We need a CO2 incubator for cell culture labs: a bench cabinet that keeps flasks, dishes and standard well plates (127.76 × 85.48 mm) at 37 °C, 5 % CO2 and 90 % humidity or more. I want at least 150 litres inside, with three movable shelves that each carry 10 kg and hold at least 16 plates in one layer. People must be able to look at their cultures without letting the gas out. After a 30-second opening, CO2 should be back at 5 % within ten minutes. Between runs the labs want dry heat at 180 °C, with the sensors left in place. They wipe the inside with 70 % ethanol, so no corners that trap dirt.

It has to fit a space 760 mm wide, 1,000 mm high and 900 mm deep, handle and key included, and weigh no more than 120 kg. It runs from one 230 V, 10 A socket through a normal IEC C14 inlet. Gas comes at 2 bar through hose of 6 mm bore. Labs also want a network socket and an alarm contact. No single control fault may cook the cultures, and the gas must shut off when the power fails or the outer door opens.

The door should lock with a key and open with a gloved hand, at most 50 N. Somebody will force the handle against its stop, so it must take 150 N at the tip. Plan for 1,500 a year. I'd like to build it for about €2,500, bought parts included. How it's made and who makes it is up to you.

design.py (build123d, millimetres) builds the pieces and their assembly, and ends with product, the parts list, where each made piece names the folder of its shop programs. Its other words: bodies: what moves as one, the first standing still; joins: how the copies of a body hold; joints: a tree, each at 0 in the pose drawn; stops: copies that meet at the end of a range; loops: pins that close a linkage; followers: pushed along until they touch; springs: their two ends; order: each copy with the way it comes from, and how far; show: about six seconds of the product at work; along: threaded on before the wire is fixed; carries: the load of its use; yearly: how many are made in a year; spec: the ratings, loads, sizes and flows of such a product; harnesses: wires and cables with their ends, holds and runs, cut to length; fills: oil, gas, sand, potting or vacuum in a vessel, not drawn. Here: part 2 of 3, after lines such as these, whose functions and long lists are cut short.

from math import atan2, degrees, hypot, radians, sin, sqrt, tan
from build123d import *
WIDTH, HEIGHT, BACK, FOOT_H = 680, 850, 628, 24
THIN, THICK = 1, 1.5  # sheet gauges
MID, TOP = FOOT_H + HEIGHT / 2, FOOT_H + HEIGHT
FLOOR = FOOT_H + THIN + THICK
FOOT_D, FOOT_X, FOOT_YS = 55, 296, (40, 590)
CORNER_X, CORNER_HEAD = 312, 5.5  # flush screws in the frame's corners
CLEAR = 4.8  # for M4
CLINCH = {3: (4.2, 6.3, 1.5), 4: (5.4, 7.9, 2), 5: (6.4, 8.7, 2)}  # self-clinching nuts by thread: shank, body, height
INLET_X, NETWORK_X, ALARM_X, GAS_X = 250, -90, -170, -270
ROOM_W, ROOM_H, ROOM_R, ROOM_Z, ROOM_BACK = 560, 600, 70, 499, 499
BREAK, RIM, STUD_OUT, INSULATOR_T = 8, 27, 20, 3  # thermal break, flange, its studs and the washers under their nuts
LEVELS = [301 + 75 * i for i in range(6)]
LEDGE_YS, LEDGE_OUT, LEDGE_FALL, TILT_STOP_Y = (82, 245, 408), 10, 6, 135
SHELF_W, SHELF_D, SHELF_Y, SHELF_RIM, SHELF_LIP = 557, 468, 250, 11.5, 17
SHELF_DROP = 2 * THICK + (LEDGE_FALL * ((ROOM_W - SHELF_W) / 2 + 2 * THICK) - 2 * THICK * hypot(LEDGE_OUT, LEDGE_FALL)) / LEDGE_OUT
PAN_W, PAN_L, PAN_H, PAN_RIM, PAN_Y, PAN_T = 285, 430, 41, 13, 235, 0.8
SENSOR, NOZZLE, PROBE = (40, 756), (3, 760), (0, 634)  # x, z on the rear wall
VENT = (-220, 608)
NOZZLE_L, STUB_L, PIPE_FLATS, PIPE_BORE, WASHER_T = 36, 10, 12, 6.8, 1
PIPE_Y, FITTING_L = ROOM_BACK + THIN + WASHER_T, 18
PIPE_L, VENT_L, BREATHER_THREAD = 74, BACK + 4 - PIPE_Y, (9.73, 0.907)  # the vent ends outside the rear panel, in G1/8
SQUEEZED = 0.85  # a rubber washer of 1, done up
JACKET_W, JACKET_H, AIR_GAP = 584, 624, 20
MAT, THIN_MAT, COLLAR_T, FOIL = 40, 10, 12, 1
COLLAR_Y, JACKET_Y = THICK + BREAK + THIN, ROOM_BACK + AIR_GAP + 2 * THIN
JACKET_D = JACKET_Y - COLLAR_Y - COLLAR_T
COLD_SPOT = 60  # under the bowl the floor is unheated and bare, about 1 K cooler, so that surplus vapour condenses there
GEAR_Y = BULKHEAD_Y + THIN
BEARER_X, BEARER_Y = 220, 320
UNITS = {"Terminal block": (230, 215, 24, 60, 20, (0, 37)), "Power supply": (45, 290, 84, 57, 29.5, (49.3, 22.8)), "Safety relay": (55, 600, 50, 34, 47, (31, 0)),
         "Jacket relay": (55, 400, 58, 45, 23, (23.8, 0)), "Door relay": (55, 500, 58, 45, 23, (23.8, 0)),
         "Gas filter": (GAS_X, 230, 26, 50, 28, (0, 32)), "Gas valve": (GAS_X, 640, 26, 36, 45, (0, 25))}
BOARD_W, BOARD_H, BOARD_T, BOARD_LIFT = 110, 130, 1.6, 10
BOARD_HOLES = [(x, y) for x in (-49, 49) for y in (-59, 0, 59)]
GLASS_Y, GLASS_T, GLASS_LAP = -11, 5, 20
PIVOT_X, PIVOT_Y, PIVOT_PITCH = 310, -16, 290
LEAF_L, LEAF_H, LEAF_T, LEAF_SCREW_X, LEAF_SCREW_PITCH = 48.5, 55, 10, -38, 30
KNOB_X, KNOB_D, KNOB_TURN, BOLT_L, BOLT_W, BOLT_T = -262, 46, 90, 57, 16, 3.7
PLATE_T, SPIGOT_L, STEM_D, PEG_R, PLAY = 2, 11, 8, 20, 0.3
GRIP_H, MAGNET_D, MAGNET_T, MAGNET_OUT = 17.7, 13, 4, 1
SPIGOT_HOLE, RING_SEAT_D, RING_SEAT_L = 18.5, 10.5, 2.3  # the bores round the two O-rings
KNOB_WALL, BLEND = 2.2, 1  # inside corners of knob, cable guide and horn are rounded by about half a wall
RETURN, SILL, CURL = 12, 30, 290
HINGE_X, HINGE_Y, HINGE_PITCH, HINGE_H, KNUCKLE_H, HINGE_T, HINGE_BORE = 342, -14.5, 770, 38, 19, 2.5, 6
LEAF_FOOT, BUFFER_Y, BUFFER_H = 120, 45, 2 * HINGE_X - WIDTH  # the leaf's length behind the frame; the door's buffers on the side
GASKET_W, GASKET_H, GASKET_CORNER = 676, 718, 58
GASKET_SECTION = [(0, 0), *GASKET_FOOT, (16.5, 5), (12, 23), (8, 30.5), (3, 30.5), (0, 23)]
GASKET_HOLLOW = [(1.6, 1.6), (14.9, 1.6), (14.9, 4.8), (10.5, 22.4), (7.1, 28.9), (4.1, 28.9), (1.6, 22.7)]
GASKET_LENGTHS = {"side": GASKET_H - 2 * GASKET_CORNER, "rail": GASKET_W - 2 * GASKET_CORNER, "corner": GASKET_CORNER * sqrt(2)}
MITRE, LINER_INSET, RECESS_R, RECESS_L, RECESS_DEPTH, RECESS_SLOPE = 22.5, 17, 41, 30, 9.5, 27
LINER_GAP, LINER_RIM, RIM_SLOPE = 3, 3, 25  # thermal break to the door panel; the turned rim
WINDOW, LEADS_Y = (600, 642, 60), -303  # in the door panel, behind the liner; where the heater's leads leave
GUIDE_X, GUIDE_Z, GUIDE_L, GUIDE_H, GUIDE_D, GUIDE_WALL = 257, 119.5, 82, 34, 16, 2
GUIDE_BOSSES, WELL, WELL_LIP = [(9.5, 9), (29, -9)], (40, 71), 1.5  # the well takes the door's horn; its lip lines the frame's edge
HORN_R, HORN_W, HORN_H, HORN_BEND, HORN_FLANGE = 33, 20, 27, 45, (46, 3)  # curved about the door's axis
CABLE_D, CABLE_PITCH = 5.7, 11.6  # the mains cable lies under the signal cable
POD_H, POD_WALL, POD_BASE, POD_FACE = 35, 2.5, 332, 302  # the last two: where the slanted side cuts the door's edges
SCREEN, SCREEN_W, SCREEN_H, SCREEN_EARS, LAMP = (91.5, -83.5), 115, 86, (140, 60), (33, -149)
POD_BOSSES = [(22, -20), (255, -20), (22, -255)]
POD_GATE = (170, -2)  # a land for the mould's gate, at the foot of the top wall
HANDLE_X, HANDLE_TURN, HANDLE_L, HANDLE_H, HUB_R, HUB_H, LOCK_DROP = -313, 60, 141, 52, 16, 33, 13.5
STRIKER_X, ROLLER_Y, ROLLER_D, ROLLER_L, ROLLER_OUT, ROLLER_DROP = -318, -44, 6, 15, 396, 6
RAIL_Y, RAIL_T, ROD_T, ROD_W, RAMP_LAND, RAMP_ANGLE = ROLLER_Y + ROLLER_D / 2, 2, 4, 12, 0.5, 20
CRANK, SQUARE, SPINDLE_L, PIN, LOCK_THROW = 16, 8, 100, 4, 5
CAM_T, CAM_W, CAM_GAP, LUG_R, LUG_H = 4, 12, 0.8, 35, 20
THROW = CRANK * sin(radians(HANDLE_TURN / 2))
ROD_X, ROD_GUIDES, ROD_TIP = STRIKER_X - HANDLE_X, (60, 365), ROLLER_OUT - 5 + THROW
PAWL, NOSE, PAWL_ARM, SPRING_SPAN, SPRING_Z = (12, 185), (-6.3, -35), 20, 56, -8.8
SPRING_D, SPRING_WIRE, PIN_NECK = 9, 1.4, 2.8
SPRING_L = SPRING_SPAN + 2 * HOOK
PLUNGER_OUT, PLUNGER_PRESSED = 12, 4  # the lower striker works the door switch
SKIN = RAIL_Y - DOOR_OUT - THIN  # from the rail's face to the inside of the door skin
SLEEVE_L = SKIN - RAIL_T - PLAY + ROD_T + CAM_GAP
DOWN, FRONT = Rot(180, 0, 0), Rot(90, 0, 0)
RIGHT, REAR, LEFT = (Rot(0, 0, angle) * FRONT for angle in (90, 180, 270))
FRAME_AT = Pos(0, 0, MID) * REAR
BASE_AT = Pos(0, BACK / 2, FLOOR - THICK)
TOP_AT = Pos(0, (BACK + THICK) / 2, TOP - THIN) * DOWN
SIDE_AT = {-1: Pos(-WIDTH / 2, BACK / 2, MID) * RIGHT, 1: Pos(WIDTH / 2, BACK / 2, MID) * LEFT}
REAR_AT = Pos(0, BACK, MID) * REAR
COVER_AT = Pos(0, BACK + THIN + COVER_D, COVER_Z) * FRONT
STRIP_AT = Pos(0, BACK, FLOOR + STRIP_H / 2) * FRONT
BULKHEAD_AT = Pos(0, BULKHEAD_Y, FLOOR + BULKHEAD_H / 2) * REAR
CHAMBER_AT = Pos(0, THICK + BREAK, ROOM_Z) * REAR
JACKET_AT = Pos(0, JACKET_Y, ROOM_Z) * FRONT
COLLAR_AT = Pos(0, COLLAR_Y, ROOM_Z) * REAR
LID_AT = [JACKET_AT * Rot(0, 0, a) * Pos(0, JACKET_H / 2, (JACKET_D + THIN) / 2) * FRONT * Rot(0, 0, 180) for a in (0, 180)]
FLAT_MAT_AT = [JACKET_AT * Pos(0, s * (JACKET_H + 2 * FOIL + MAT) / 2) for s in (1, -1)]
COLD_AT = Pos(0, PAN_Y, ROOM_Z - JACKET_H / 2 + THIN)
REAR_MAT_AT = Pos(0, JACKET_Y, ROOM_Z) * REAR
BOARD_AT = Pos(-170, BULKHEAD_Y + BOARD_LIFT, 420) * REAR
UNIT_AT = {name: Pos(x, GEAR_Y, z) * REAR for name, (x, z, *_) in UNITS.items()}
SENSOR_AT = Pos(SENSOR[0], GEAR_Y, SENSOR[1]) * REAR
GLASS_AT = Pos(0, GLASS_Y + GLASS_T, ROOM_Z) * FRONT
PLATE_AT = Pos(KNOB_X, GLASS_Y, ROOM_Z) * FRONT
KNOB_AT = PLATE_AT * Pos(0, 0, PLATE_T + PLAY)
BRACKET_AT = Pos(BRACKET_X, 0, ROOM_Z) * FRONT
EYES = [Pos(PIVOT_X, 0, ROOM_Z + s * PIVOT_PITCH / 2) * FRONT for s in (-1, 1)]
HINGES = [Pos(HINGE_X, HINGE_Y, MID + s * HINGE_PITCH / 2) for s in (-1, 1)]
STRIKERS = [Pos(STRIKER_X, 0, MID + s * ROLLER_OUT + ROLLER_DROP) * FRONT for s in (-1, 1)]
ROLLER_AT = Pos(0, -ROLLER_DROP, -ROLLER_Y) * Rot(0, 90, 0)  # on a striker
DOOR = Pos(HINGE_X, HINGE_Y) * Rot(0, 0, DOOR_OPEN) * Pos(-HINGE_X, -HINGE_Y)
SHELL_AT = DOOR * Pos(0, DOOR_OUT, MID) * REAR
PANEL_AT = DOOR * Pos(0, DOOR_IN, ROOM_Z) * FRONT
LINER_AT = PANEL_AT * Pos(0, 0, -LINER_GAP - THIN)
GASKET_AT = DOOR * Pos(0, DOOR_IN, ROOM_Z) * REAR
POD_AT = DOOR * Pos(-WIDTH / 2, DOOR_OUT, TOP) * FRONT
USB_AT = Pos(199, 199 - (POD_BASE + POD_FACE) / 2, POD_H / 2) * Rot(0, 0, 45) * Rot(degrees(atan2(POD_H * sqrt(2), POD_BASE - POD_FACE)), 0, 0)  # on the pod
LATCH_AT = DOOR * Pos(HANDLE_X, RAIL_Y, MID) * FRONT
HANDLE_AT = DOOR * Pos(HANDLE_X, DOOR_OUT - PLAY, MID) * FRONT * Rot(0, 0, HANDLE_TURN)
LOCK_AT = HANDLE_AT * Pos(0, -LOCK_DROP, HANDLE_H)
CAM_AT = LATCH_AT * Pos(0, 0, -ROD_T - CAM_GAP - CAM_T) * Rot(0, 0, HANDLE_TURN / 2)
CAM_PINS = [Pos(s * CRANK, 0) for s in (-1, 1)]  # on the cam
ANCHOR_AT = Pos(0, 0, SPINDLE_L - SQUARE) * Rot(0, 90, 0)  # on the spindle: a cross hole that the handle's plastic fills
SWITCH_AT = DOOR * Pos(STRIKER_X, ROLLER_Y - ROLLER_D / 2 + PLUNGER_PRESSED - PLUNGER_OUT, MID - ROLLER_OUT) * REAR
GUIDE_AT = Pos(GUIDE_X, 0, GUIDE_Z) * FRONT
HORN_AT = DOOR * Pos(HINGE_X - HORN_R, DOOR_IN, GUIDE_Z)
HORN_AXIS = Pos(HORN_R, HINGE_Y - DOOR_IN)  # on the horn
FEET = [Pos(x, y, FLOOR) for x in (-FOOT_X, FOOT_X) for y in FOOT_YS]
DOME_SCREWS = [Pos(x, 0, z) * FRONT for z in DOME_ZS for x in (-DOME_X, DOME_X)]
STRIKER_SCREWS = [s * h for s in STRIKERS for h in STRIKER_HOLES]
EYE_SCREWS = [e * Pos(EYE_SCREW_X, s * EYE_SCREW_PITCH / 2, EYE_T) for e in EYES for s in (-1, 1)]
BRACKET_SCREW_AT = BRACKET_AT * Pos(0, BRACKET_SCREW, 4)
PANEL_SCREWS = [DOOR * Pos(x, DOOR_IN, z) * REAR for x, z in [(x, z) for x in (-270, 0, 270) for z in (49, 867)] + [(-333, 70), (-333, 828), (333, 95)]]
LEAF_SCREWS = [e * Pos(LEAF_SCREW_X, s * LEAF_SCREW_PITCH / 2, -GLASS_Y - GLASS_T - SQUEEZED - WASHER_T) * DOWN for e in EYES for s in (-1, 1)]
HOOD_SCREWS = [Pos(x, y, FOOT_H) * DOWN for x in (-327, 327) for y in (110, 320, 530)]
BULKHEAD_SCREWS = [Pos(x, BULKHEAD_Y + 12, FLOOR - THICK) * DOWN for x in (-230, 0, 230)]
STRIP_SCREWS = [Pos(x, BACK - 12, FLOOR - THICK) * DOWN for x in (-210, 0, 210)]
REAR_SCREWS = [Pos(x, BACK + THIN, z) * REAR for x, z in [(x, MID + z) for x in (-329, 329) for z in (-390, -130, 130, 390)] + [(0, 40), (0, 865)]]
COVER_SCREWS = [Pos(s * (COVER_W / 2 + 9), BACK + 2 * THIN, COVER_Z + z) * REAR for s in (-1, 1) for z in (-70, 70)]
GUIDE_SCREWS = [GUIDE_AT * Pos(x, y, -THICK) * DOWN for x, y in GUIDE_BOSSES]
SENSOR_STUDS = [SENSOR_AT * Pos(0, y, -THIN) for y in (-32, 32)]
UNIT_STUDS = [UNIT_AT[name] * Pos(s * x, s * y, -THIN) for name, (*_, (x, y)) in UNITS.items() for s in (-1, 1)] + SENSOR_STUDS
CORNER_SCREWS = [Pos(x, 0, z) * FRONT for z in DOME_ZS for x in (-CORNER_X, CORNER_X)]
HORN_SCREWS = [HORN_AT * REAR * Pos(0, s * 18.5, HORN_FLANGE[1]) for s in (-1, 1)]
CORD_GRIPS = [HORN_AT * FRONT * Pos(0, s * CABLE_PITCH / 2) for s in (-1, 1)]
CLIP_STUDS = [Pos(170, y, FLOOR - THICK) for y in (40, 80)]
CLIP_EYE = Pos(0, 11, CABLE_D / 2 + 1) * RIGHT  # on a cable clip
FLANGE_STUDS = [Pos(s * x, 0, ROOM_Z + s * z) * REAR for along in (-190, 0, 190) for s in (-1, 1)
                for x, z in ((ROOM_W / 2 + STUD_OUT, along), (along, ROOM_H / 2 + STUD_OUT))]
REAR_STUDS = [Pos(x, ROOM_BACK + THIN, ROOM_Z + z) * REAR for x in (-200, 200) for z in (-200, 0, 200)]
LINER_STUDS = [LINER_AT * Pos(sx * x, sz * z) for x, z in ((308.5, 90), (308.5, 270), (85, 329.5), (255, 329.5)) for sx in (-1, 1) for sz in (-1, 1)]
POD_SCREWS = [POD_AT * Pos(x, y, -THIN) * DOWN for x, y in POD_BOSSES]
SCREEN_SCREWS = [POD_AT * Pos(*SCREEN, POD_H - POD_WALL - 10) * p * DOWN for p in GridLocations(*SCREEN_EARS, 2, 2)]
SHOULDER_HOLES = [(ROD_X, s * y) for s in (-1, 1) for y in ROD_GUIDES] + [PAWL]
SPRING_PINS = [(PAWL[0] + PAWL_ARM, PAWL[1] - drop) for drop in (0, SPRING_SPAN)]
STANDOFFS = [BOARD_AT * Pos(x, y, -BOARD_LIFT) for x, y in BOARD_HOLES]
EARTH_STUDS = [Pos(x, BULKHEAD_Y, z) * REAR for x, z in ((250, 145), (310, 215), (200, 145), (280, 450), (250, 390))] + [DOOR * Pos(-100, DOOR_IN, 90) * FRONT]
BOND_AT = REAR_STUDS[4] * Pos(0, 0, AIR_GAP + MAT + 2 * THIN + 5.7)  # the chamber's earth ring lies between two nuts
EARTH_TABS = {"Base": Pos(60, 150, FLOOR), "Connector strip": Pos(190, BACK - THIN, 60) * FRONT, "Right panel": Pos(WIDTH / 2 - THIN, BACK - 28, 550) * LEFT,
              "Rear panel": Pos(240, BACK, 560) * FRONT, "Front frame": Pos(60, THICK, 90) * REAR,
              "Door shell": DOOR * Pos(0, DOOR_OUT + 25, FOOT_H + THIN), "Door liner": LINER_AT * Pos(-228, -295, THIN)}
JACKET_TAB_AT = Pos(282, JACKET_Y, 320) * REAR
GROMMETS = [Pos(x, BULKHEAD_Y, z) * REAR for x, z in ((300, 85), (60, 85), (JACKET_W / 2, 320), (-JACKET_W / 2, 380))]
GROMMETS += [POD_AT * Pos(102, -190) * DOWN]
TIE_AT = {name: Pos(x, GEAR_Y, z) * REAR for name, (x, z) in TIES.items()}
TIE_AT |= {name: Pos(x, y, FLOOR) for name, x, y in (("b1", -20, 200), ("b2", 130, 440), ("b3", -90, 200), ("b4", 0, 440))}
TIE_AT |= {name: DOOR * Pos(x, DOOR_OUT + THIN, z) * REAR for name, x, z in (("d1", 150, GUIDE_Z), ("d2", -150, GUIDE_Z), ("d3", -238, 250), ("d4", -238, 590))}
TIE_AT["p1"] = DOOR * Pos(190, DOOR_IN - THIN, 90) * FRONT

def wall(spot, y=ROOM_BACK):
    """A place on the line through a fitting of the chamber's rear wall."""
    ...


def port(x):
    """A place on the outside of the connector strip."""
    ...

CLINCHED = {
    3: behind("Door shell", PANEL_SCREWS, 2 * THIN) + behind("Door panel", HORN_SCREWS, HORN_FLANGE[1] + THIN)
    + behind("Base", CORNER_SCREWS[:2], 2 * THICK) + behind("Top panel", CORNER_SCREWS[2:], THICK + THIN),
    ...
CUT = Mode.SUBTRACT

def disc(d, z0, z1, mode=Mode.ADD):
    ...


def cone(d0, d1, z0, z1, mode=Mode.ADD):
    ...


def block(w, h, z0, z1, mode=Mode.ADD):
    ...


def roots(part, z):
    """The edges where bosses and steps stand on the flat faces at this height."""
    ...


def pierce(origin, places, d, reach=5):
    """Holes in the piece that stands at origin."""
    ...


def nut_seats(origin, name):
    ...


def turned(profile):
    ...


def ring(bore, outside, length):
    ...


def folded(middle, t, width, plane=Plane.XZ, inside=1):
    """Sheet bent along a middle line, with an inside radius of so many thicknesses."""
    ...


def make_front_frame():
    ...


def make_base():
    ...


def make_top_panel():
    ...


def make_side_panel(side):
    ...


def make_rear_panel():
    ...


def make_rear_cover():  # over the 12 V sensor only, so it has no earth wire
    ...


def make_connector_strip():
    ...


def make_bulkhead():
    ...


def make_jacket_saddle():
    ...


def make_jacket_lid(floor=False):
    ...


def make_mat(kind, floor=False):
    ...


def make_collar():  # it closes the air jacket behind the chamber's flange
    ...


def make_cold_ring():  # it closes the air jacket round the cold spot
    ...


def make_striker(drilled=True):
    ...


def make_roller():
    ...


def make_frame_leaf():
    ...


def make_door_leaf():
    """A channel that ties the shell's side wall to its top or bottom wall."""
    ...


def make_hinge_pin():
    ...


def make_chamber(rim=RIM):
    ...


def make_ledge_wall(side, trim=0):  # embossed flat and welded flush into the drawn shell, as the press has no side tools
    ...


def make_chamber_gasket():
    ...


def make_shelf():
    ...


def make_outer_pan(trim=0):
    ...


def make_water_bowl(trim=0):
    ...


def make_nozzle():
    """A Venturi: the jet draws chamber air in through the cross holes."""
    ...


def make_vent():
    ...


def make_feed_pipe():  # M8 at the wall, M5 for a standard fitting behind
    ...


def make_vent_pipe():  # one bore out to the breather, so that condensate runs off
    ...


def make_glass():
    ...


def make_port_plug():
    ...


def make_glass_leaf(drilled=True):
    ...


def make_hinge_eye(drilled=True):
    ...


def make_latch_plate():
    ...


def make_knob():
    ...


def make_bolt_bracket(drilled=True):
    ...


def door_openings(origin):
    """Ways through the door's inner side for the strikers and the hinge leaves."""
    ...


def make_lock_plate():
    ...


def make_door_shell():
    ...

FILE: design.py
def make_door_panel():
    low, high = FOOT_H + SILL - 10, TOP - 2
    with BuildPart() as part:
        with BuildSketch():
            with Locations((0, (low + high) / 2 - ROOM_Z)):
                RectangleRounded(WIDTH - 4, high - low, 2)
            RectangleRounded(*WINDOW, mode=CUT)
            with Locations((KNOB_X, 0)):
                Circle(RECESS_R + 4, mode=CUT)
        extrude(amount=THIN)
        door_openings(PANEL_AT)
        with Locations((HINGE_X, low - ROOM_Z)):  # the lower hinge's opening runs out at the edge
            block(30, 4, 0, THIN, CUT)
        nut_seats(PANEL_AT, "Door panel")
        for places, d in ((PANEL_SCREWS + EARTH_STUDS[-1:], 4), (LINER_STUDS, CLEAR), (CORD_GRIPS, 9)):
            pierce(PANEL_AT, places, d)
    return part.part


def liner_plan(inset):
    with BuildSketch() as plan:
        Rectangle(GASKET_W - 2 * inset, GASKET_H - 2 * inset)
        chamfer(plan.vertices(), GASKET_CORNER - inset * (1 - tan(radians(MITRE))))
        fillet(plan.vertices(), 30 - inset)
    return plan.sketch


def make_liner(trim=0):
    with BuildPart() as part:
        for skin, mode in ((THIN, Mode.ADD), (0, CUT)):
            with BuildPart(mode=mode) as form:
                block(2 * WIDTH, 2 * HEIGHT, skin - 10, skin + 4)
                flat = Pos(0, 0, skin) * liner_plan(LINER_INSET + LINER_RIM + skin * tan(radians(RIM_SLOPE / 2)))
                extrude(flat, 4, taper=RIM_SLOPE - 90, mode=CUT)
                with BuildSketch(Pos(KNOB_X + RECESS_L / 2, 0, skin)):  # the glass door's knob slides in a long recess as both doors swing
                    SlotCenterToCenter(RECESS_L, 2 * (RECESS_R + skin * tan(radians(RECESS_SLOPE / 2))))
                extrude(amount=RECESS_DEPTH, taper=90 - RECESS_SLOPE)
                fillet(form.edges().group_by(Axis.Z)[-1], 5.5 + skin)
                fillet(form.faces().filter_by(Plane.XY).sort_by(Axis.Z)[1].edges(), 6.5 - skin)
        extrude(liner_plan(LINER_INSET - trim), 2 * RECESS_DEPTH, both=True, mode=Mode.INTERSECT)
        if not trim:
            pierce(LINER_AT, LINER_STUDS, 4)
    return part.part


def make_liner_layer(thickness):  # heater and mat fill the panel's window
    with BuildPart() as part:
        with BuildSketch():
            RectangleRounded(*WINDOW)
            offset(amount=-2)
            with Locations((KNOB_X + RECESS_L / 2, 0)):
                SlotCenterToCenter(RECESS_L, 2 * RECESS_R + 4, mode=CUT)
            with Locations((HANDLE_X, MID - ROOM_Z + 82)):  # room for cam and pawl
                Rectangle(80, 232, mode=CUT)
            with Locations((0, LEADS_Y - 10)):
                Rectangle(70, 20, mode=CUT)
        extrude(amount=thickness)
        pierce(LINER_AT, [EARTH_TABS["Door liner"]], 20, 12)
    return part.part


def make_door_gasket(kind):
    half = GASKET_LENGTHS[kind] / 2
    with BuildPart() as part:
        with BuildSketch(Plane.YZ):
            Polygon(*GASKET_SECTION, align=None)
            Polygon(*GASKET_HOLLOW, align=None, mode=CUT)
        extrude(amount=half, both=True)
        with BuildSketch():
            Trapezoid(2 * half, 30, 90 - MITRE, align=(Align.CENTER, Align.MIN))
        extrude(amount=40, mode=Mode.INTERSECT)
    return part.part


def guide_block(x0, x1, width, z0, z1, radius=0, pocket=False):
    with BuildPart() as part:
        with BuildSketch(Pos(x0, 0, z0)):
            Rectangle(x1 - x0, width, align=(Align.MIN, Align.CENTER))
        extrude(amount=z1 - z0, taper=1)
        if radius:
            fillet(part.edges().filter_by_position(Axis.Z, z0 + 1, z1 + 1 if pocket else z1 - 1), radius)
    return part.part


def guide_well():
    return guide_block(*WELL, GUIDE_H - 2 * GUIDE_WALL, -2 * THICK, GUIDE_D, BLEND)


def make_cable_guide():
    ceiling = GUIDE_D - GUIDE_WALL
    with BuildPart() as part:
        add(guide_block(0, 3, GUIDE_H + 4, 0, GUIDE_D + 2))
        add(guide_block(1, GUIDE_L, GUIDE_H, 0, GUIDE_D))
        fillet(part.edges(Select.NEW), BLEND)
        add(DOWN * guide_block(WELL[0] - WELL_LIP, WELL[1] + WELL_LIP, GUIDE_H - 1, 0, 2 * THICK, BLEND + WELL_LIP))
        for x0, x1 in ((2.5, WELL[0] - GUIDE_WALL), (WELL[1] + GUIDE_WALL, GUIDE_L - GUIDE_WALL)):
            add(guide_block(x0, x1, GUIDE_H - 2 * GUIDE_WALL, 0, ceiling, BLEND, pocket=True), mode=CUT)
        add(guide_well(), mode=CUT)
        with Locations(GUIDE_BOSSES):
            cone(7, 7.4, 0, GUIDE_D - 1)
            cone(2.8, 2.5, 0, ceiling, CUT)
        chamfer(roots(part, ceiling), BLEND / 2)
    return part.part


def horn_bores():
    """Two cores, one from each mouth: they butt where the bend begins, and shut on a slant along it."""
    w, h, straight = HORN_W - 2 * GUIDE_WALL, HORN_H - 2 * GUIDE_WALL, HORN_AXIS.position.Y
    shut = Plane(Pos(w / 2 - 1.6, straight) * Rot(0, 0, 3) * LEFT)
    cores = []
    for widest, keep in ((Pos(0, straight - 2) * REAR, Keep.TOP), (Pos(0, 43) * FRONT, Keep.BOTTOM)):
        with BuildPart() as core:
            with BuildSketch(Pos(0, straight) * FRONT) as section:
                RectangleRounded(w, h, 2 * BLEND)
            revolve(axis=Axis(HORN_AXIS.position, (0, 0, -1)), revolution_arc=HORN_BEND)
            with BuildSketch(widest):
                Rectangle(3 * HORN_W, h)
            extrude(amount=45, taper=0.6, mode=Mode.INTERSECT)
            split(bisect_by=shut, keep=keep)
            if keep == Keep.TOP:
                extrude(section.sketch, straight, taper=-0.6)
        cores.append(core.part)
    return cores


def make_cable_horn(drilled=True):
    height, thickness = HORN_FLANGE
    with BuildPart() as part:
        with BuildSketch():
            with BuildLine():
                straight = Line((0, 0), (0, HORN_AXIS.position.Y))
                JernArc(straight @ 1, straight % 1, HORN_R, -HORN_BEND)
            trace(line_width=HORN_W)
        extrude(amount=HORN_H / 2, taper=0.6)
        with BuildSketch():
            Rectangle(HORN_W + 4, 2 * (thickness + 0.2))
        extrude(amount=height / 2, taper=0.6)
        fillet(part.edges(Select.NEW).filter_by_position(Axis.Z, 1, HORN_H), BLEND)
        split(bisect_by=Plane.XZ, keep=Keep.BOTTOM)
        mirror(about=Plane.XY)
        add(horn_bores(), mode=CUT)
        if drilled:
            pierce(HORN_AT, HORN_SCREWS, 3.4)
    return part.part


def pod_body(inset):
    with BuildPart() as part:
        for z in (0, POD_H - inset):
            rise = z / POD_H
            edge, slant = 2 + 4 * rise + inset, POD_BASE + (POD_FACE - POD_BASE) * rise - 1.66 * inset
            with BuildSketch(Plane.XY.offset(z)) as plan:
                Polygon((edge, -edge), (edge, edge - slant), (slant - edge, -edge), align=None)
                fillet(plan.vertices(), 11 - 3 * rise - inset)
        loft(ruled=True)
        fillet(part.edges().group_by(Axis.Z)[-1], 3.5 - inset)
    return part.part


def make_pod():
    ceiling = POD_H - POD_WALL
    with BuildPart() as part:
        add(pod_body(0))
        add(pod_body(POD_WALL), mode=CUT)
        with BuildSketch(Pos(POD_GATE)):
            Rectangle(12, 1, align=(Align.CENTER, Align.MAX))
        extrude(amount=2, taper=1)
        with Locations(POD_BOSSES):
            cone(8.4, 9, 0, ceiling + 0.5)
            cone(3.4, 2.8, 0, ceiling, CUT)
        with Locations(SCREEN):
            block(SCREEN_W, SCREEN_H, ceiling - 1, POD_H, CUT)
            with Locations((0, 0, ceiling - 8)), GridLocations(*SCREEN_EARS, 2, 2):
                cone(7, 7.4, 0, 8.5)
                disc(2.8, 0, 8.3, CUT)
        with Locations(LAMP):
            disc(3.1, ceiling - 1, POD_H, CUT)
        with Locations(USB_AT):
            Box(18, 10, 8, mode=CUT)
    return part.part


def handle_body(inset):
    r, tip = HUB_R - inset, 12.5 - inset
    with BuildPart() as part:
        with BuildSketch(Plane.XY.offset(HUB_H)) as plan:
            with BuildLine():
                Polyline((-r, 0), (-r, -LOCK_DROP - HUB_R), (-tip, inset - HANDLE_L), (tip, inset - HANDLE_L), (r, -LOCK_DROP - HUB_R), (r, 0))
                CenterArc((0, 0), r, 0, 180)
            make_face()
            fillet(plan.vertices().group_by(Axis.Y)[0], 9 - inset)
        extrude(amount=HANDLE_H - HUB_H - inset, taper=2)
        chamfer(part.edges().group_by(Axis.Z)[-1], 4 - inset / 2)
        with BuildSketch(Plane.XY.offset(HUB_H)):
            with Locations((0, -LOCK_DROP / 2)):
                SlotCenterToCenter(LOCK_DROP, 2 * r, rotation=90)
        extrude(amount=HUB_H, dir=(0, 0, -1), taper=-0.6 if inset else 0.6)
    return part.part


JOURNAL_L = THIN + RAIL_T + 2 * PLAY
SPINDLE_IN = SPINDLE_L - JOURNAL_L - SLEEVE_L - CAM_T + 0.5


def make_handle(drilled=True):
    with BuildPart() as part:
        add(handle_body(0))
        with BuildPart(mode=CUT):  # the lever is hollow behind
            add(handle_body(3))
            with BuildSketch(Plane.XZ.offset(LOCK_DROP)):  # the hub's wall runs on to the ceiling
                Polygon((HUB_R - 3, HUB_H), (HUB_R, HUB_H), (HUB_R + PLAY, HANDLE_H), (HUB_R - 3 - PLAY, HANDLE_H), align=None)
            revolve(axis=Axis((0, -LOCK_DROP, 0), (0, 0, -1)), revolution_arc=180, mode=CUT)
        cone(13.9, 15, -JOURNAL_L, HANDLE_H - 2)
        with Locations((0, -LOCK_DROP)):
            cone(16.5, 17.5, 0, HANDLE_H - 2)
            cone(11.8, 10.8, 0, HANDLE_H, CUT)
            if drilled:
                disc(12, 0, HANDLE_H, CUT)
        add(Pos(0, 0, SPINDLE_IN - SPINDLE_L) * make_spindle(), mode=CUT)
    return part.part


def make_spindle():
    with BuildPart() as part:
        block(SQUARE, SQUARE, 0, SPINDLE_L)
        disc(4, 0, 10, CUT)
        disc(3.3, 0, 14, CUT)
        with Locations(ANCHOR_AT):
            disc(4, -SQUARE, SQUARE, CUT)
    return part.part


def make_sleeve():
    return ring(12, 16, SLEEVE_L)


def make_latch_rail():
    left, right = THIN - WIDTH / 2 - HANDLE_X + RAIL_T / 2, 45
    with BuildPart() as part:
        add(folded([(left, -9), (left, RAIL_T / 2), (right, RAIL_T / 2), (right, SKIN - RAIL_T / 2), (right + 18, SKIN - RAIL_T / 2)], RAIL_T, 770))
        with BuildSketch():
            Circle(LUG_R + CAM_T / 2 + 1.2)  # the ends of this arc stop the cam's lug
            Circle(LUG_R - CAM_T / 2 - 0.8, mode=CUT)
            with Locations((-CAM_W / 2 / sin(radians(HANDLE_TURN / 2)), 0)):
                Polygon((0, 0), *[Vector(2 * LUG_R, 0).rotate(Axis.Z, s * HANDLE_TURN / 2) for s in (-1, 1)], align=None, mode=Mode.INTERSECT)
            with Locations((0, 0), (POD_BOSSES[2][0] - WIDTH / 2 - HANDLE_X, POD_BOSSES[2][1] + HEIGHT / 2)):  # the sleeve's bearing; a way to the pod's screw
                Circle(8.15)
            with Locations(SHOULDER_HOLES):
                Circle(2.1)
            with Locations(SPRING_PINS[1]):
                Circle(PIN / 2)
        extrude(amount=RAIL_T, mode=CUT)
    return part.part


def make_cam():
    with BuildPart() as part:
        with BuildSketch(Plane.XZ):  # the stop lug
            with Locations((0, LUG_H)):
                RectangleRounded(2 * LUG_R + CAM_T, 2 * LUG_H, 2 * CAM_T)
                RectangleRounded(2 * LUG_R - CAM_T, 2 * (LUG_H - CAM_T), CAM_T, mode=CUT)
            Rectangle(2 * LUG_R, LUG_H, align=Align.MIN, mode=Mode.INTERSECT)
        extrude(amount=CAM_W / 2, both=True)
        with BuildSketch():
            Circle(11)
            RectangleRounded(2 * CRANK + CAM_W, CAM_W + 4, 1)
        extrude(amount=CAM_T)
        with Locations(Rot(0, 0, HANDLE_TURN / 2)):
            block(SQUARE + 0.2, SQUARE + 0.2, 0, CAM_T, CUT)
        with Locations(CAM_PINS):
            disc(PIN, 0, CAM_T, CUT)
    return part.part


def make_rod(way):
    """The upper (1) or lower (-1) latch rod; its cross slot lies on y = 0."""
    knee, head = ROD_TIP - (ROD_T - RAMP_LAND) / tan(radians(RAMP_ANGLE)), -way * (CRANK - 1) - ROD_X
    with BuildPart() as part:
        with BuildSketch(Plane.YZ):
            Polygon([(way * y, z) for y, z in ((24, 0), (ROD_TIP, 0), (ROD_TIP, RAMP_LAND), (knee, ROD_T), (24, ROD_T))], align=None)
        extrude(amount=ROD_W / 2, both=True)
        with BuildSketch():
            with Locations((2, way * (ROD_GUIDES[1] - 1))):  # wider round the slot that bears the door's pull
                Rectangle(22, 38)
            with Locations((head, way * 15)):
                Rectangle(13, 42)
            with Locations((head / 2, way * 30)):
                Rectangle(abs(head), ROD_W)
            if way > 0:  # the pawl's tooth
                with Locations((ROD_W / 2, PAWL[1] + NOSE[1])):
                    Polygon((0, -10), (6, 0), (0, 10), align=None)
        extrude(amount=ROD_T)
        with BuildSketch():
            with Locations((head, 0)):
                SlotCenterToCenter(2.6, PIN + 0.2)
            with Locations([(0, way * y) for y in ROD_GUIDES]):
                SlotCenterToCenter(2 * THROW, 5.8, rotation=90)
        extrude(amount=ROD_T, mode=CUT)
    return part.part


def make_pawl():
    with BuildPart() as part:
        with BuildSketch():
            Circle(6)
            SlotCenterPoint((0, NOSE[1] / 2), (0, NOSE[1]), 7)  # the arm stands clear of the tooth
            SlotCenterPoint((NOSE[0] / 2, NOSE[1]), NOSE, 6)
            SlotCenterPoint((PAWL_ARM / 2, 0), (PAWL_ARM, 0), 10)
            Circle(2.85, mode=CUT)
            with Locations((PAWL_ARM, 0)):
                Circle(PIN / 2, mode=CUT)
        extrude(amount=ROD_T)
    return part.part


def make_pawl_spring():
    bore, eye = SPRING_D - 2 * SPRING_WIRE, (SPRING_D - SPRING_WIRE) / 2
    with BuildPart() as part:
        add(Pos(0, 0, bore) * ring(bore, SPRING_D, SPRING_L - 2 * bore))
        with Locations([Pos(0, SPRING_WIRE / 2, z) * FRONT for z in (eye, SPRING_L - eye)]):
            add(ring(bore, SPRING_D, SPRING_WIRE))
        block(2 * SPRING_D, 2 * SPRING_D, 0, SPRING_L, Mode.INTERSECT)
    return part.part


def make_switch_bracket():
    foot = THIN + THICK / 2 + ROLLER_OUT - HEIGHT / 2
    with BuildPart() as part:
        add(folded([(9, -THICK / 2), (foot, -THICK / 2), (foot, -20)], THICK, 32, Plane.YZ))
        Box(20, 8, 6, mode=CUT)
    return part.part


def make_control_board():
    with BuildPart() as part:
        block(BOARD_W, BOARD_H, 0, BOARD_T)
        with Locations(BOARD_HOLES):
            disc(3.2, 0, BOARD_T, CUT)
    return part.part


# ---- Bought parts

def make_screw(d, length, head_d, head_h, point=0, recess=True):
    with BuildPart() as part:
        shank = [(d / 10, -length), (d / 2, point - length)] if point else [(d / 2, -length)]
        add(turned([(0, -length), *shank, (d / 2, 0), (head_d / 2, 0), (head_d / 2, head_h / 2), (head_d / 3, head_h), (0, head_h)]))
        if recess:
            with PolarLocations(0, 2, angular_range=180):
                block(0.9 * d, d / 5, head_h / 2, head_h, CUT)
    return part.part


def make_tapping_screw(d, length):
    return make_screw(d, length, 1.9 * d, 0.83 * d, 0.8 * d)


def make_dome_screw():
    with BuildPart() as part:
        with BuildSketch(Plane.XZ):
            with BuildLine():
                Polyline((0, 2.8), (0, -6), (2.5, -6), (2.5, 0), (6.5, 0))
                RadiusArc((0, 2.8), (6.5, 0), 9)
            make_face()
        revolve(axis=Axis.Z)
    return part.part


def make_nut(d, flats, height, sides=6):
    with BuildPart() as part:
        with BuildSketch():
            RegularPolygon(flats / 2, sides, major_radius=False)
            Circle(d / 2, mode=CUT)
        extrude(amount=height)
    return part.part


def make_pin(d, length):
    with BuildPart() as part:
        disc(d, 0, length)
        chamfer(part.edges().filter_by(GeomType.CIRCLE), d / 10)
    return part.part


def make_stepped(*steps, bore=0):
    """A round part from (diameter, from z, to z)."""
    with BuildPart() as part:
        for step in steps:
            disc(*step)
        if bore:
            Hole(bore / 2)
    return part.part


def make_foot():
    with BuildPart() as part:
        disc(FOOT_D, -FLOOR, 18 - FLOOR)
        fillet(part.edges().sort_by(Axis.Z)[0], 4)
        disc(47, 18 - FLOOR, -THICK)
        disc(10, -THICK, 16)
    return part.part


def make_hinge_cap():
    with BuildPart() as part:
        disc(10, 0, 5)
        fillet(part.edges().sort_by(Axis.Z)[-1], 3)
        disc(HINGE_BORE - 0.28, 0, 4, CUT)
    return part.part


def make_grommet(bore, hole, head):
    return turned([(bore / 2, -4), (hole / 2 - 0.4, -4), (hole / 2 + 0.4, 0), (hole / 2, 0), (hole / 2, THIN), (head / 2, THIN), (head / 2, THIN + 1.5), (bore / 2, THIN + 1.5)])


def make_cable_clip():
    with BuildPart() as part:
        with Locations((0, 3)):
            block(10, 16, 0, 2)
        with Locations(CLIP_EYE):
            disc(CABLE_D + 2, -5, 5)
            disc(CABLE_D, -5, 5, CUT)
        disc(4.3, 0, 2, CUT)
    return part.part


def make_earth_tab():
    with BuildPart() as part:
        block(8, 8, 0, 0.8)
        block(6.3, 0.8, 0, 10)  # blade to DIN 46244
    return part.part


def make_tie_mount():
    with BuildPart() as part:
        block(19, 19, 0, 1.5)
        block(9, 9, 1.5, 5)
        with PolarLocations(0, 2, angular_range=180):
            block(9, 4.5, 1.5, 3.5, CUT)
    return part.part


def make_jacket_heater():
    with BuildPart() as part:
        block(JACKET_W + 2 * FOIL, JACKET_H + 2 * FOIL, 0, JACKET_D - 3)
        block(JACKET_W, JACKET_H, 0, JACKET_D, CUT)
        pierce(JACKET_AT, [COLD_AT], COLD_SPOT + 10)
    return part.part


def make_unit(name):
    """A bought unit on the bulkhead, on its two fixing holes."""
    _, _, w, h, depth, (x, y) = UNITS[name]
    with BuildPart() as part:
        block(w, h, 0, depth)
        with BuildSketch():
            SlotCenterPoint((0, 0), (x, y), 10)
        extrude(amount=2)
        with Locations((x, y), (-x, -y)):
            disc(CLEAR, 0, 2, CUT)
            disc(12, 2, depth, CUT)
    return part.part


def make_socket(w, h, depth, mouth):
    """A socket that snaps into the connector strip."""
    with BuildPart() as part:
        block(w + 4, h + 4, 0, 2)
        block(w, h, -depth, 0)
        block(w + 1, h / 2, -THIN - 2, -THIN)
        block(*mouth, -12, 2, CUT)
    return part.part


def make_mains_inlet():
    with BuildPart() as part:
        add(make_socket(48, 28, 26, (24.5, 16.5)))
        with Locations((-7, -2), (7, -2), (0, 2)):  # pins to IEC 60320 C14
            block(2, 4, -12, -1)
        with Locations((19, 0)):  # the rocker
            block(9, 18, 2, 5)
        with Locations((-19, 0)):  # the fuse drawer
            block(9, 22, 2, 3)
    return part.part


def make_gas_inlet():
    with BuildPart() as part:
        block(17, 17, -30, -THIN)
        disc(12, -THIN, 9)
        add(turned([(0, 9), (3, 9), (3, 18), (3.6, 18), (2.8, 25), (0, 25)]))  # barb for hose of 6 bore
        disc(4, -24, 25, CUT)
    return part.part


def make_co2_sensor():
    wall_z = ROOM_BACK - GEAR_Y
    with BuildPart() as part:
        add(make_stepped((19, wall_z - 24, wall_z - 18), (31, wall_z - 18, 0), (44, 0, 85)))
        block(20, 78, 0, 2)
        pierce(SENSOR_AT, SENSOR_STUDS, CLEAR)
    return part.part


def make_probe():
    with BuildPart() as part:
        add(make_nut(6, 19, 6))
        add(make_stepped((8, -76, -12), (12, -12, 0), (7, 0, 45)))
    return part.part


def make_door_switch():
    with BuildPart() as part:
        with BuildSketch():
            RectangleRounded(23, 9.5, 2)
        extrude(amount=1.5)
        block(20, 8, -22, 0)
        block(21, 4, -THICK - 2, -THICK)
        block(16.2, 5.2, -20, 2, CUT)
    return part.part


def make_plunger():
    with BuildPart() as part:
        block(16, 5, -10, PLUNGER_OUT)
        fillet(part.edges().filter_by(Axis.Y).group_by(Axis.Z)[-1], 7)
    return part.part


def make_touchscreen():
    with BuildPart() as part:
        block(SCREEN_W - 0.6, SCREEN_H - 0.6, 0, POD_WALL - 0.5)
        block(128, 100, -16, 0)
        block(SCREEN_EARS[0] + 10, SCREEN_EARS[1] + 10, -10, -8)
        with GridLocations(*SCREEN_EARS, 2, 2):
            disc(4, -10, -8, CUT)
    return part.part


def make_lamp():
    with BuildPart() as part:
        disc(3, 0, 5.2)
        fillet(part.edges().sort_by(Axis.Z)[-1], 1.4)
        disc(3.8, 0, 1)
        with GridLocations(2.54, 0, 2, 1):
            block(0.5, 0.5, -4, 0)
    return part.part


def make_usb_socket():
    with BuildPart() as part:
        with BuildSketch():
            RectangleRounded(70, 16, 3)
        extrude(amount=1)
        block(18, 10, -14, 0)
        block(19, 5, -POD_WALL - 2, -POD_WALL)
    return part.part


def make_lock_plug():
    with BuildPart() as part:
        disc(8, -30, 1)
        block(2.1, 6.1, -18, 1, CUT)
    return part.part


def make_key():
    with BuildPart() as part:
        with BuildSketch(Plane.YZ) as plan:
            Polygon((3, -18), (3, 6), (12.5, 13), (12.5, 21), (4, 26), (-4, 26), (-12.5, 21), (-12.5, 13), (-3, 6), (-3, -18), align=None)
            fillet(plan.vertices(), 2)
            with Locations((0, 20)):
                SlotOverall(8, 4.5, mode=CUT)
        extrude(amount=1, both=True)
    return part.part


if __name__ == "__main__":
    pod_screw, small_screw, long_screw = make_tapping_screw(4.2, 13), make_tapping_screw(3.5, 9.5), make_tapping_screw(3.5, 13)
    sheet_screw, front_screw, m3_screw = make_screw(4, 6, 8, 3.1), make_screw(4, 8, 8, 3.1), make_screw(3, 6, 5.6, 2.4)
    clinch_nut = {d: make_stepped((shank, -0.9, 0), (body, 0, height), bore=d) for d, (shank, body, height) in CLINCH.items()}
    m4_nut, m6_nut, weld_nut, washer = make_nut(4, 7, 3.2), make_nut(6, 10, 5.2), make_nut(10, 17, 8) + Pos(0, 0, -1.1) * ring(10, 12.4, 1.1), ring(4.3, 12, WASHER_T)
    stud, long_stud, weld_stud = make_stepped((4, 0, 10)), make_stepped((4, 0, 20)), make_stepped((14, 0, 2), (6, 2, 77))
    flange_spacer, jacket_spacer, mat_spacer = ring(4.3, 9, BREAK), ring(6.4, 12, AIR_GAP - 2), ring(6.4, 12, MAT)
    cam_pin, glass_pin, roller_pin = make_pin(PIN, 8), make_pin(PIN, LEAF_H), make_pin(2.5, 24)
    striker_screw = turned([(0, -10), (2.5, -10), (2.5, -3.1), (5.6, 0), (1.6, 0), (1.6, -2), (0, -2)])
    corner_screw = turned([(0, -6), (1.5, -6), (1.5, 1.5 - CORNER_HEAD / 2), (CORNER_HEAD / 2, 0), (0, 0)])
    anchor_pin = make_stepped((PIN, 0, 7.5), (PIN_NECK, 7.5, 12), (PIN, 12, 14))
    shoulder_screw = make_stepped((4, -6, 0), (5.5, 0, 5.1), (8.5, 5.1, 7.5))
    standoff, grommet, earth_tab = ring(3, 4.2, BOARD_LIFT), make_grommet(13, 16, 19), make_earth_tab()
    glass_bush = make_stepped((9, -GLASS_T, 0), (13, 0, 1), bore=7)
    bonded_seal, tie_mount = ring(8.1, 14, WASHER_T), make_tie_mount()
    foot, striker, roller = make_foot(), make_striker(), make_roller()
    frame_leaf, door_leaf, hinge_pin, hinge_cap = make_frame_leaf(), make_door_leaf(), make_hinge_pin(), make_hinge_cap()
    side_mat, shelf = make_mat("side"), make_shelf()
    glass_leaf, hinge_eye = make_glass_leaf(), make_hinge_eye()
    gasket = {kind: make_door_gasket(kind) for kind in GASKET_LENGTHS}
    corner_x, corner_y = (GASKET_W - GASKET_CORNER) / 2, (GASKET_H - GASKET_CORNER) / 2
    stem_end = PLATE_AT * Pos(0, 0, -SPIGOT_L - PLAY) * DOWN
    assembly = Compound(children=[
        BASE_AT * make_base(),  # Base-1
        *[p * weld_nut for p in FEET],  # Weld nut
        *[p * foot for p in FEET],  # Foot
        FRAME_AT * make_front_frame(),  # Front frame-1
        TOP_AT * make_top_panel(),  # Top panel-1
        SIDE_AT[-1] * make_side_panel(-1),  # Left panel-1
        SIDE_AT[1] * make_side_panel(1),  # Right panel-1
        REAR_AT * make_rear_panel(),  # Rear panel-1
        COVER_AT * make_rear_cover(),  # Rear cover-1
        STRIP_AT * make_connector_strip(),  # Connector strip-1
        BULKHEAD_AT * make_bulkhead(),  # Bulkhead-1

        *[p * make_dome_screw() for p in DOME_SCREWS],  # Dome screw
        *[p * sheet_screw for p in HOOD_SCREWS],  # Hood screw
        *[p * sheet_screw for p in BULKHEAD_SCREWS + STRIP_SCREWS],  # Base screw
        *[p * sheet_screw for p in REAR_SCREWS + COVER_SCREWS],  # Rear screw
        *[p * striker for p in STRIKERS],  # Striker
        *[p * ROLLER_AT * Pos(0, 0, -ROLLER_L / 2) * roller for p in STRIKERS],  # Roller
        *[p * ROLLER_AT * Pos(0, 0, -12) * roller_pin for p in STRIKERS],  # Roller pin
        *[p * striker_screw for p in STRIKER_SCREWS],  # Striker screw
        *[p * clinch_nut[3] for _, p in CLINCHED[3]],  # Clinch nut M3
        *[p * clinch_nut[4] for _, p in CLINCHED[4]],  # Clinch nut M4
        *[p * clinch_nut[5] for _, p in CLINCHED[5]],  # Clinch nut M5
        *[p * corner_screw for p in CORNER_SCREWS],  # Corner screw
        *[Pos(WIDTH / 2, BUFFER_Y, p.position.Z) * LEFT * turned([(0, 0), (10, 0), (8.4, -BUFFER_H), (0, -BUFFER_H)]) for p in HINGES],  # Door buffer
        Pos(320, 0, 141.5) * FRONT * extrude(RectangleRounded(23, 9, 3), 1.5),  # Frame pad-1
        *[p * frame_leaf for p in HINGES],  # Frame leaf
        *[p * Pos(0, 0, HINGE_H / 2) * hinge_pin for p in HINGES],  # Hinge pin
        *[p * Pos(0, 0, -HINGE_H / 2) * DOWN * hinge_cap for p in HINGES],  # Hinge cap
        *[DOOR * p * door_leaf for p in HINGES],  # Door leaf

        CHAMBER_AT * make_chamber(),  # Chamber-1
        Pos(-ROOM_W / 2, LEDGE_YS[1], ROOM_Z) * RIGHT * make_ledge_wall(-1),  # Left ledge wall-1
        Pos(ROOM_W / 2, LEDGE_YS[1], ROOM_Z) * LEFT * make_ledge_wall(1),  # Right ledge wall-1
        Pos(0, 0, ROOM_Z) * FRONT * make_chamber_gasket(),  # Chamber gasket-1
        *[p * long_stud for p in FLANGE_STUDS],  # Flange stud
        *[p * Pos(0, 0, THICK) * flange_spacer for p in FLANGE_STUDS],  # Flange spacer
        *[p * Pos(0, 0, COLLAR_Y) * ring(4.3, 9, INSULATOR_T) for p in FLANGE_STUDS],  # Flange insulator
        *[p * Pos(0, 0, COLLAR_Y + INSULATOR_T) * ring(4.3, 9, 0.5) for p in FLANGE_STUDS],  # Flange washer
        *[p * Pos(0, 0, COLLAR_Y + INSULATOR_T + 0.5) * m4_nut for p in FLANGE_STUDS],  # Flange nut
        *[p * weld_stud for p in REAR_STUDS],  # Weld stud
        *[p * Pos(0, 0, 2) * jacket_spacer for p in REAR_STUDS],  # Jacket spacer
        *[p * Pos(0, 0, AIR_GAP + THIN) * mat_spacer for p in REAR_STUDS],  # Bulkhead spacer
        *[p * Pos(0, 0, AIR_GAP + MAT + 2 * THIN) * ring(6.4, 12, 0.5) for p in REAR_STUDS],  # Bulkhead washer
        *[p * Pos(0, 0, AIR_GAP + MAT + 2 * THIN + 0.5) * m6_nut for p in REAR_STUDS],  # Bulkhead nut
        BOND_AT * Pos(0, 0, 1) * ring(6.4, 11, 0.7),  # Bond washer-1
        BOND_AT * Pos(0, 0, 1.7) * m6_nut,  # Bond nut-1
        JACKET_AT * make_jacket_saddle(),  # Jacket saddle-1
        LID_AT[0] * make_jacket_lid(),  # Jacket lid-1
        LID_AT[1] * make_jacket_lid(floor=True),  # Jacket floor-1
        COLD_AT * make_cold_ring(),  # Cold spot ring-1
        COLLAR_AT * make_collar(),  # Front mat-1
        JACKET_AT * make_jacket_heater(),  # Jacket heater-1
        *[JACKET_AT * Pos(s * (JACKET_W + 2 * FOIL + MAT) / 2, 0) * side_mat for s in (-1, 1)],  # Side mat
        FLAT_MAT_AT[0] * make_mat("flat"),  # Flat mat-1
        FLAT_MAT_AT[1] * make_mat("flat", floor=True),  # Floor mat-1
        REAR_MAT_AT * make_mat("rear"),  # Rear mat-1
        *[Pos(s * BEARER_X, BEARER_Y, FLOOR) * make_mat("bearer") for s in (-1, 1)],  # Bearer
        *[Pos(0, SHELF_Y, z - SHELF_DROP) * shelf for z in LEVELS[::2]],  # Shelf
        Pos(0, PAN_Y, ROOM_Z - ROOM_H / 2 + PAN_H) * DOWN * make_outer_pan(),  # Outer pan-1
        Pos(0, PAN_Y, ROOM_Z - ROOM_H / 2 + PAN_T) * make_water_bowl(),  # Water bowl-1
        wall(NOZZLE, ROOM_BACK - WASHER_T) * make_nozzle(),  # Nozzle-1
        wall(VENT, ROOM_BACK - WASHER_T) * make_vent(),  # Vent-1
        *[wall(spot, y) * bonded_seal for y in (ROOM_BACK, PIPE_Y) for spot in (NOZZLE, VENT)],  # Sealing washer
        wall(NOZZLE, PIPE_Y) * DOWN * make_feed_pipe(),  # Feed pipe-1
        wall(VENT, PIPE_Y) * DOWN * make_vent_pipe(),  # Vent pipe-1
        wall(NOZZLE, PIPE_Y + PIPE_L) * DOWN * make_stepped((5, -5, 0), (11, 0, FITTING_L), bore=2.5),  # Hose fitting-1
        wall(VENT, PIPE_Y + VENT_L) * DOWN * make_stepped((BREATHER_THREAD[0], -6, 0), (14, 0, 4), (12, 4, 18), bore=PIPE_BORE),  # Vent filter-1
        wall(PROBE) * make_probe(),  # Temperature probe-1
        wall(PROBE, ROOM_BACK + THIN) * DOWN * make_nut(12, 18, 6),  # Probe nut-1
        wall(SENSOR) * make_stepped((48, 0, 4), (38, -THIN, 0), (44, -4, -THIN), bore=30.6),  # Sensor grommet-1
        SENSOR_AT * make_co2_sensor(),  # CO2 sensor-1

        UNIT_AT["Terminal block"] * make_unit("Terminal block"),  # Terminal block-1
        UNIT_AT["Power supply"] * make_unit("Power supply"),  # Power supply-1
        UNIT_AT["Safety relay"] * make_unit("Safety relay"),  # Safety relay-1
        UNIT_AT["Jacket relay"] * make_unit("Jacket relay"),  # Jacket relay-1
        UNIT_AT["Door relay"] * make_unit("Door relay"),  # Door relay-1
        UNIT_AT["Gas filter"] * make_unit("Gas filter"),  # Gas filter-1
        UNIT_AT["Gas valve"] * make_unit("Gas valve"),  # Gas valve-1
        *[p * stud for p in UNIT_STUDS],  # Unit stud
        *[p * Pos(0, 0, THIN + 2) * m4_nut for p in UNIT_STUDS],  # Unit nut
        BOARD_AT * make_control_board(),  # Control board-1
        *[p * standoff for p in STANDOFFS],  # Standoff
        *[p * Pos(0, 0, BOARD_LIFT + BOARD_T) * m3_screw for p in STANDOFFS],  # Board screw
        port(INLET_X) * make_mains_inlet(),  # Mains inlet-1
        port(NETWORK_X) * make_socket(24, 20, 26, (11.9, 8)),  # Network module-1
        port(ALARM_X) * make_socket(20, 12, 26, (16, 8)),  # Alarm socket-1
        port(GAS_X) * make_gas_inlet(),  # Gas inlet-1
        port(GAS_X) * make_nut(12, 18, 6),  # Gas inlet nut-1
        SWITCH_AT * make_switch_bracket(),  # Switch bracket-1
        SWITCH_AT * make_door_switch(),  # Door switch-1
        SWITCH_AT * make_plunger(),  # Switch plunger-1
        *[p * stud for p in EARTH_STUDS],  # Earth stud
        *[p * Pos(0, 0, THIN + 1) * ring(4.3, 8, 0.5) for p in EARTH_STUDS],  # Toothed washer
        *[p * Pos(0, 0, THIN + 1.5) * m4_nut for p in EARTH_STUDS],  # Earth nut
        *[p * earth_tab for p in EARTH_TABS.values()],  # Earth tab
        JACKET_TAB_AT * earth_tab,  # Jacket earth tab-1
        *[p * grommet for p in GROMMETS],  # Grommet
        *[p * make_grommet(CABLE_D, 9, 11) for p in CORD_GRIPS],  # Cord grip
        *[p * stud for p in CLIP_STUDS],  # Clip stud
        *[p * Pos(0, 0, THICK) * make_cable_clip() for p in CLIP_STUDS],  # Cable clip
        *[p * Pos(0, 0, THICK + 2) * m4_nut for p in CLIP_STUDS],  # Clip nut
        *[p * tie_mount for p in TIE_AT.values()],  # Tie mount

        GLASS_AT * make_glass(),  # Glass door-1
        GLASS_AT * make_port_plug(),  # Port plug-1
        *[p * hinge_eye for p in EYES],  # Hinge eye
        *[p * front_screw for p in EYE_SCREWS + [BRACKET_SCREW_AT]],  # Front screw
        *[p * Pos(0, 0, -GLASS_Y) * glass_leaf for p in EYES],  # Glass hinge
        *[p * Pos(0, LEAF_H / 2, -PIVOT_Y) * FRONT * glass_pin for p in EYES],  # Pivot pin
        *[p * Pos(0, 0, -WASHER_T - SQUEEZED) * glass_bush for p in LEAF_SCREWS],  # Cushion bush
        *[p * DOWN * washer for p in LEAF_SCREWS],  # Hinge washer
        *[p * long_screw for p in LEAF_SCREWS],  # Hinge screw
        PLATE_AT * make_latch_plate(),  # Latch plate-1
        PLATE_AT * Pos(0, 0, -GLASS_T / 2) * Torus(8.75, 0.75),  # Spigot O-ring-1
        PLATE_AT * Pos(0, 0, -GLASS_T) * DOWN * ring(16, 23, 1),  # Spigot washer-1
        PLATE_AT * Pos(0, 0, -GLASS_T - SQUEEZED) * DOWN * make_nut(16, 20, 5),  # Spigot nut-1
        PLATE_AT * Pos(0, 0, RING_SEAT_L - 0.8 - SPIGOT_L) * Torus(4.75, 0.75),  # Stem O-ring-1
        KNOB_AT * make_knob(),  # Knob-1
        KNOB_AT * Pos(0, 0, GRIP_H + MAGNET_OUT - MAGNET_T) * make_stepped((MAGNET_D, 0, MAGNET_T)),  # Magnet-1
        stem_end * washer,  # Knob washer-1
        stem_end * Pos(0, 0, WASHER_T) * long_screw,  # Knob screw-1
        BRACKET_AT * make_bolt_bracket(),  # Bolt bracket-1

        SHELL_AT * make_door_shell(),  # Door shell-1
        PANEL_AT * make_door_panel(),  # Door panel-1
        *[p * m3_screw for p in PANEL_SCREWS],  # Panel screw
        LINER_AT * make_liner(),  # Door liner-1
        *[p * stud for p in LINER_STUDS],  # Liner stud
        *[p * Pos(0, 0, THIN) * ring(4.3, 8, LINER_GAP) for p in LINER_STUDS],  # Liner spacer
        *[p * Pos(0, 0, LINER_GAP + 2 * THIN) * m4_nut for p in LINER_STUDS],  # Liner nut
        LINER_AT * Pos(0, 0, THIN) * make_liner_layer(FOIL),  # Door heater-1
        LINER_AT * Pos(0, 0, THIN + FOIL) * make_liner_layer(THIN_MAT),  # Liner mat-1
        SHELL_AT * Pos(-49, 60, THIN) * make_mat("door"),  # Door mat-1
        *[GASKET_AT * Rot(0, 0, a) * Pos(0, -GASKET_W / 2) * gasket["side"] for a in (90, 270)],  # Gasket side
        *[GASKET_AT * Rot(0, 0, a) * Pos(0, -GASKET_H / 2) * gasket["rail"] for a in (0, 180)],  # Gasket rail
        *[GASKET_AT * Rot(0, 0, a) * Pos(s * corner_x, -corner_y) * Rot(0, 0, 45 * s) * gasket["corner"] for a in (0, 180) for s in (-1, 1)],  # Gasket corner
        POD_AT * make_pod(),  # Control pod-1
        *[p * pod_screw for p in POD_SCREWS],  # Pod screw
        POD_AT * Pos(*SCREEN, POD_H - POD_WALL) * make_touchscreen(),  # Touchscreen-1
        *[p * small_screw for p in SCREEN_SCREWS],  # Screen screw
        POD_AT * Pos(*LAMP, POD_H - POD_WALL - 1) * make_lamp(),  # Pilot lamp-1
        POD_AT * USB_AT * make_usb_socket(),  # USB socket-1
        GUIDE_AT * make_cable_guide(),  # Cable guide-1
        *[p * small_screw for p in GUIDE_SCREWS],  # Guide screw
        HORN_AT * make_cable_horn(),  # Cable horn-1
        *[p * m3_screw for p in HORN_SCREWS],  # Horn screw

        HANDLE_AT * make_handle(),  # Handle-1
        HANDLE_AT * Pos(0, 0, SPINDLE_IN - SPINDLE_L) * make_spindle(),  # Spindle-1
        CAM_AT * Pos(0, 0, CAM_T) * make_sleeve(),  # Spindle sleeve-1
        LOCK_AT * make_stepped((15, 0, 1), (12.1, 1 - HANDLE_H, 0), bore=8.1),  # Lock barrel-1
        LOCK_AT * make_stepped((8, -45, -30), (6, 0.5 - HANDLE_H, -45)),  # Lock bolt-1
        LOCK_AT * make_lock_plug(),  # Lock plug-1
        LOCK_AT * make_key(),  # Key-1
        LATCH_AT * make_latch_rail(),  # Latch rail-1
        LATCH_AT * Pos(0, 0, SKIN - RAIL_T) * make_lock_plate(),  # Lock plate-1
        CAM_AT * make_cam(),  # Cam-1
        *[CAM_AT * p * cam_pin for p in CAM_PINS],  # Cam pin
        CAM_AT * DOWN * washer,  # Cam washer-1
        CAM_AT * DOWN * Pos(0, 0, WASHER_T) * make_screw(4, 8, 7.6, 2.2),  # Cam screw-1
        LATCH_AT * Pos(ROD_X, -THROW, -ROD_T) * make_rod(1),  # Upper rod-1
        LATCH_AT * Pos(ROD_X, THROW, -ROD_T) * make_rod(-1),  # Lower rod-1
        *[LATCH_AT * Pos(*p) * DOWN * shoulder_screw for p in SHOULDER_HOLES],  # Shoulder screw
        *[LATCH_AT * Pos(*p, -ROD_T - PLAY) * DOWN * ring(5.7, 12, 0.8) for p in SHOULDER_HOLES],  # Glide washer
        *[LATCH_AT * Pos(*p, RAIL_T) * make_nut(4, 7, 3.5, sides=4) for p in SHOULDER_HOLES],  # Rail nut
        LATCH_AT * Pos(*PAWL, -ROD_T) * make_pawl(),  # Pawl-1
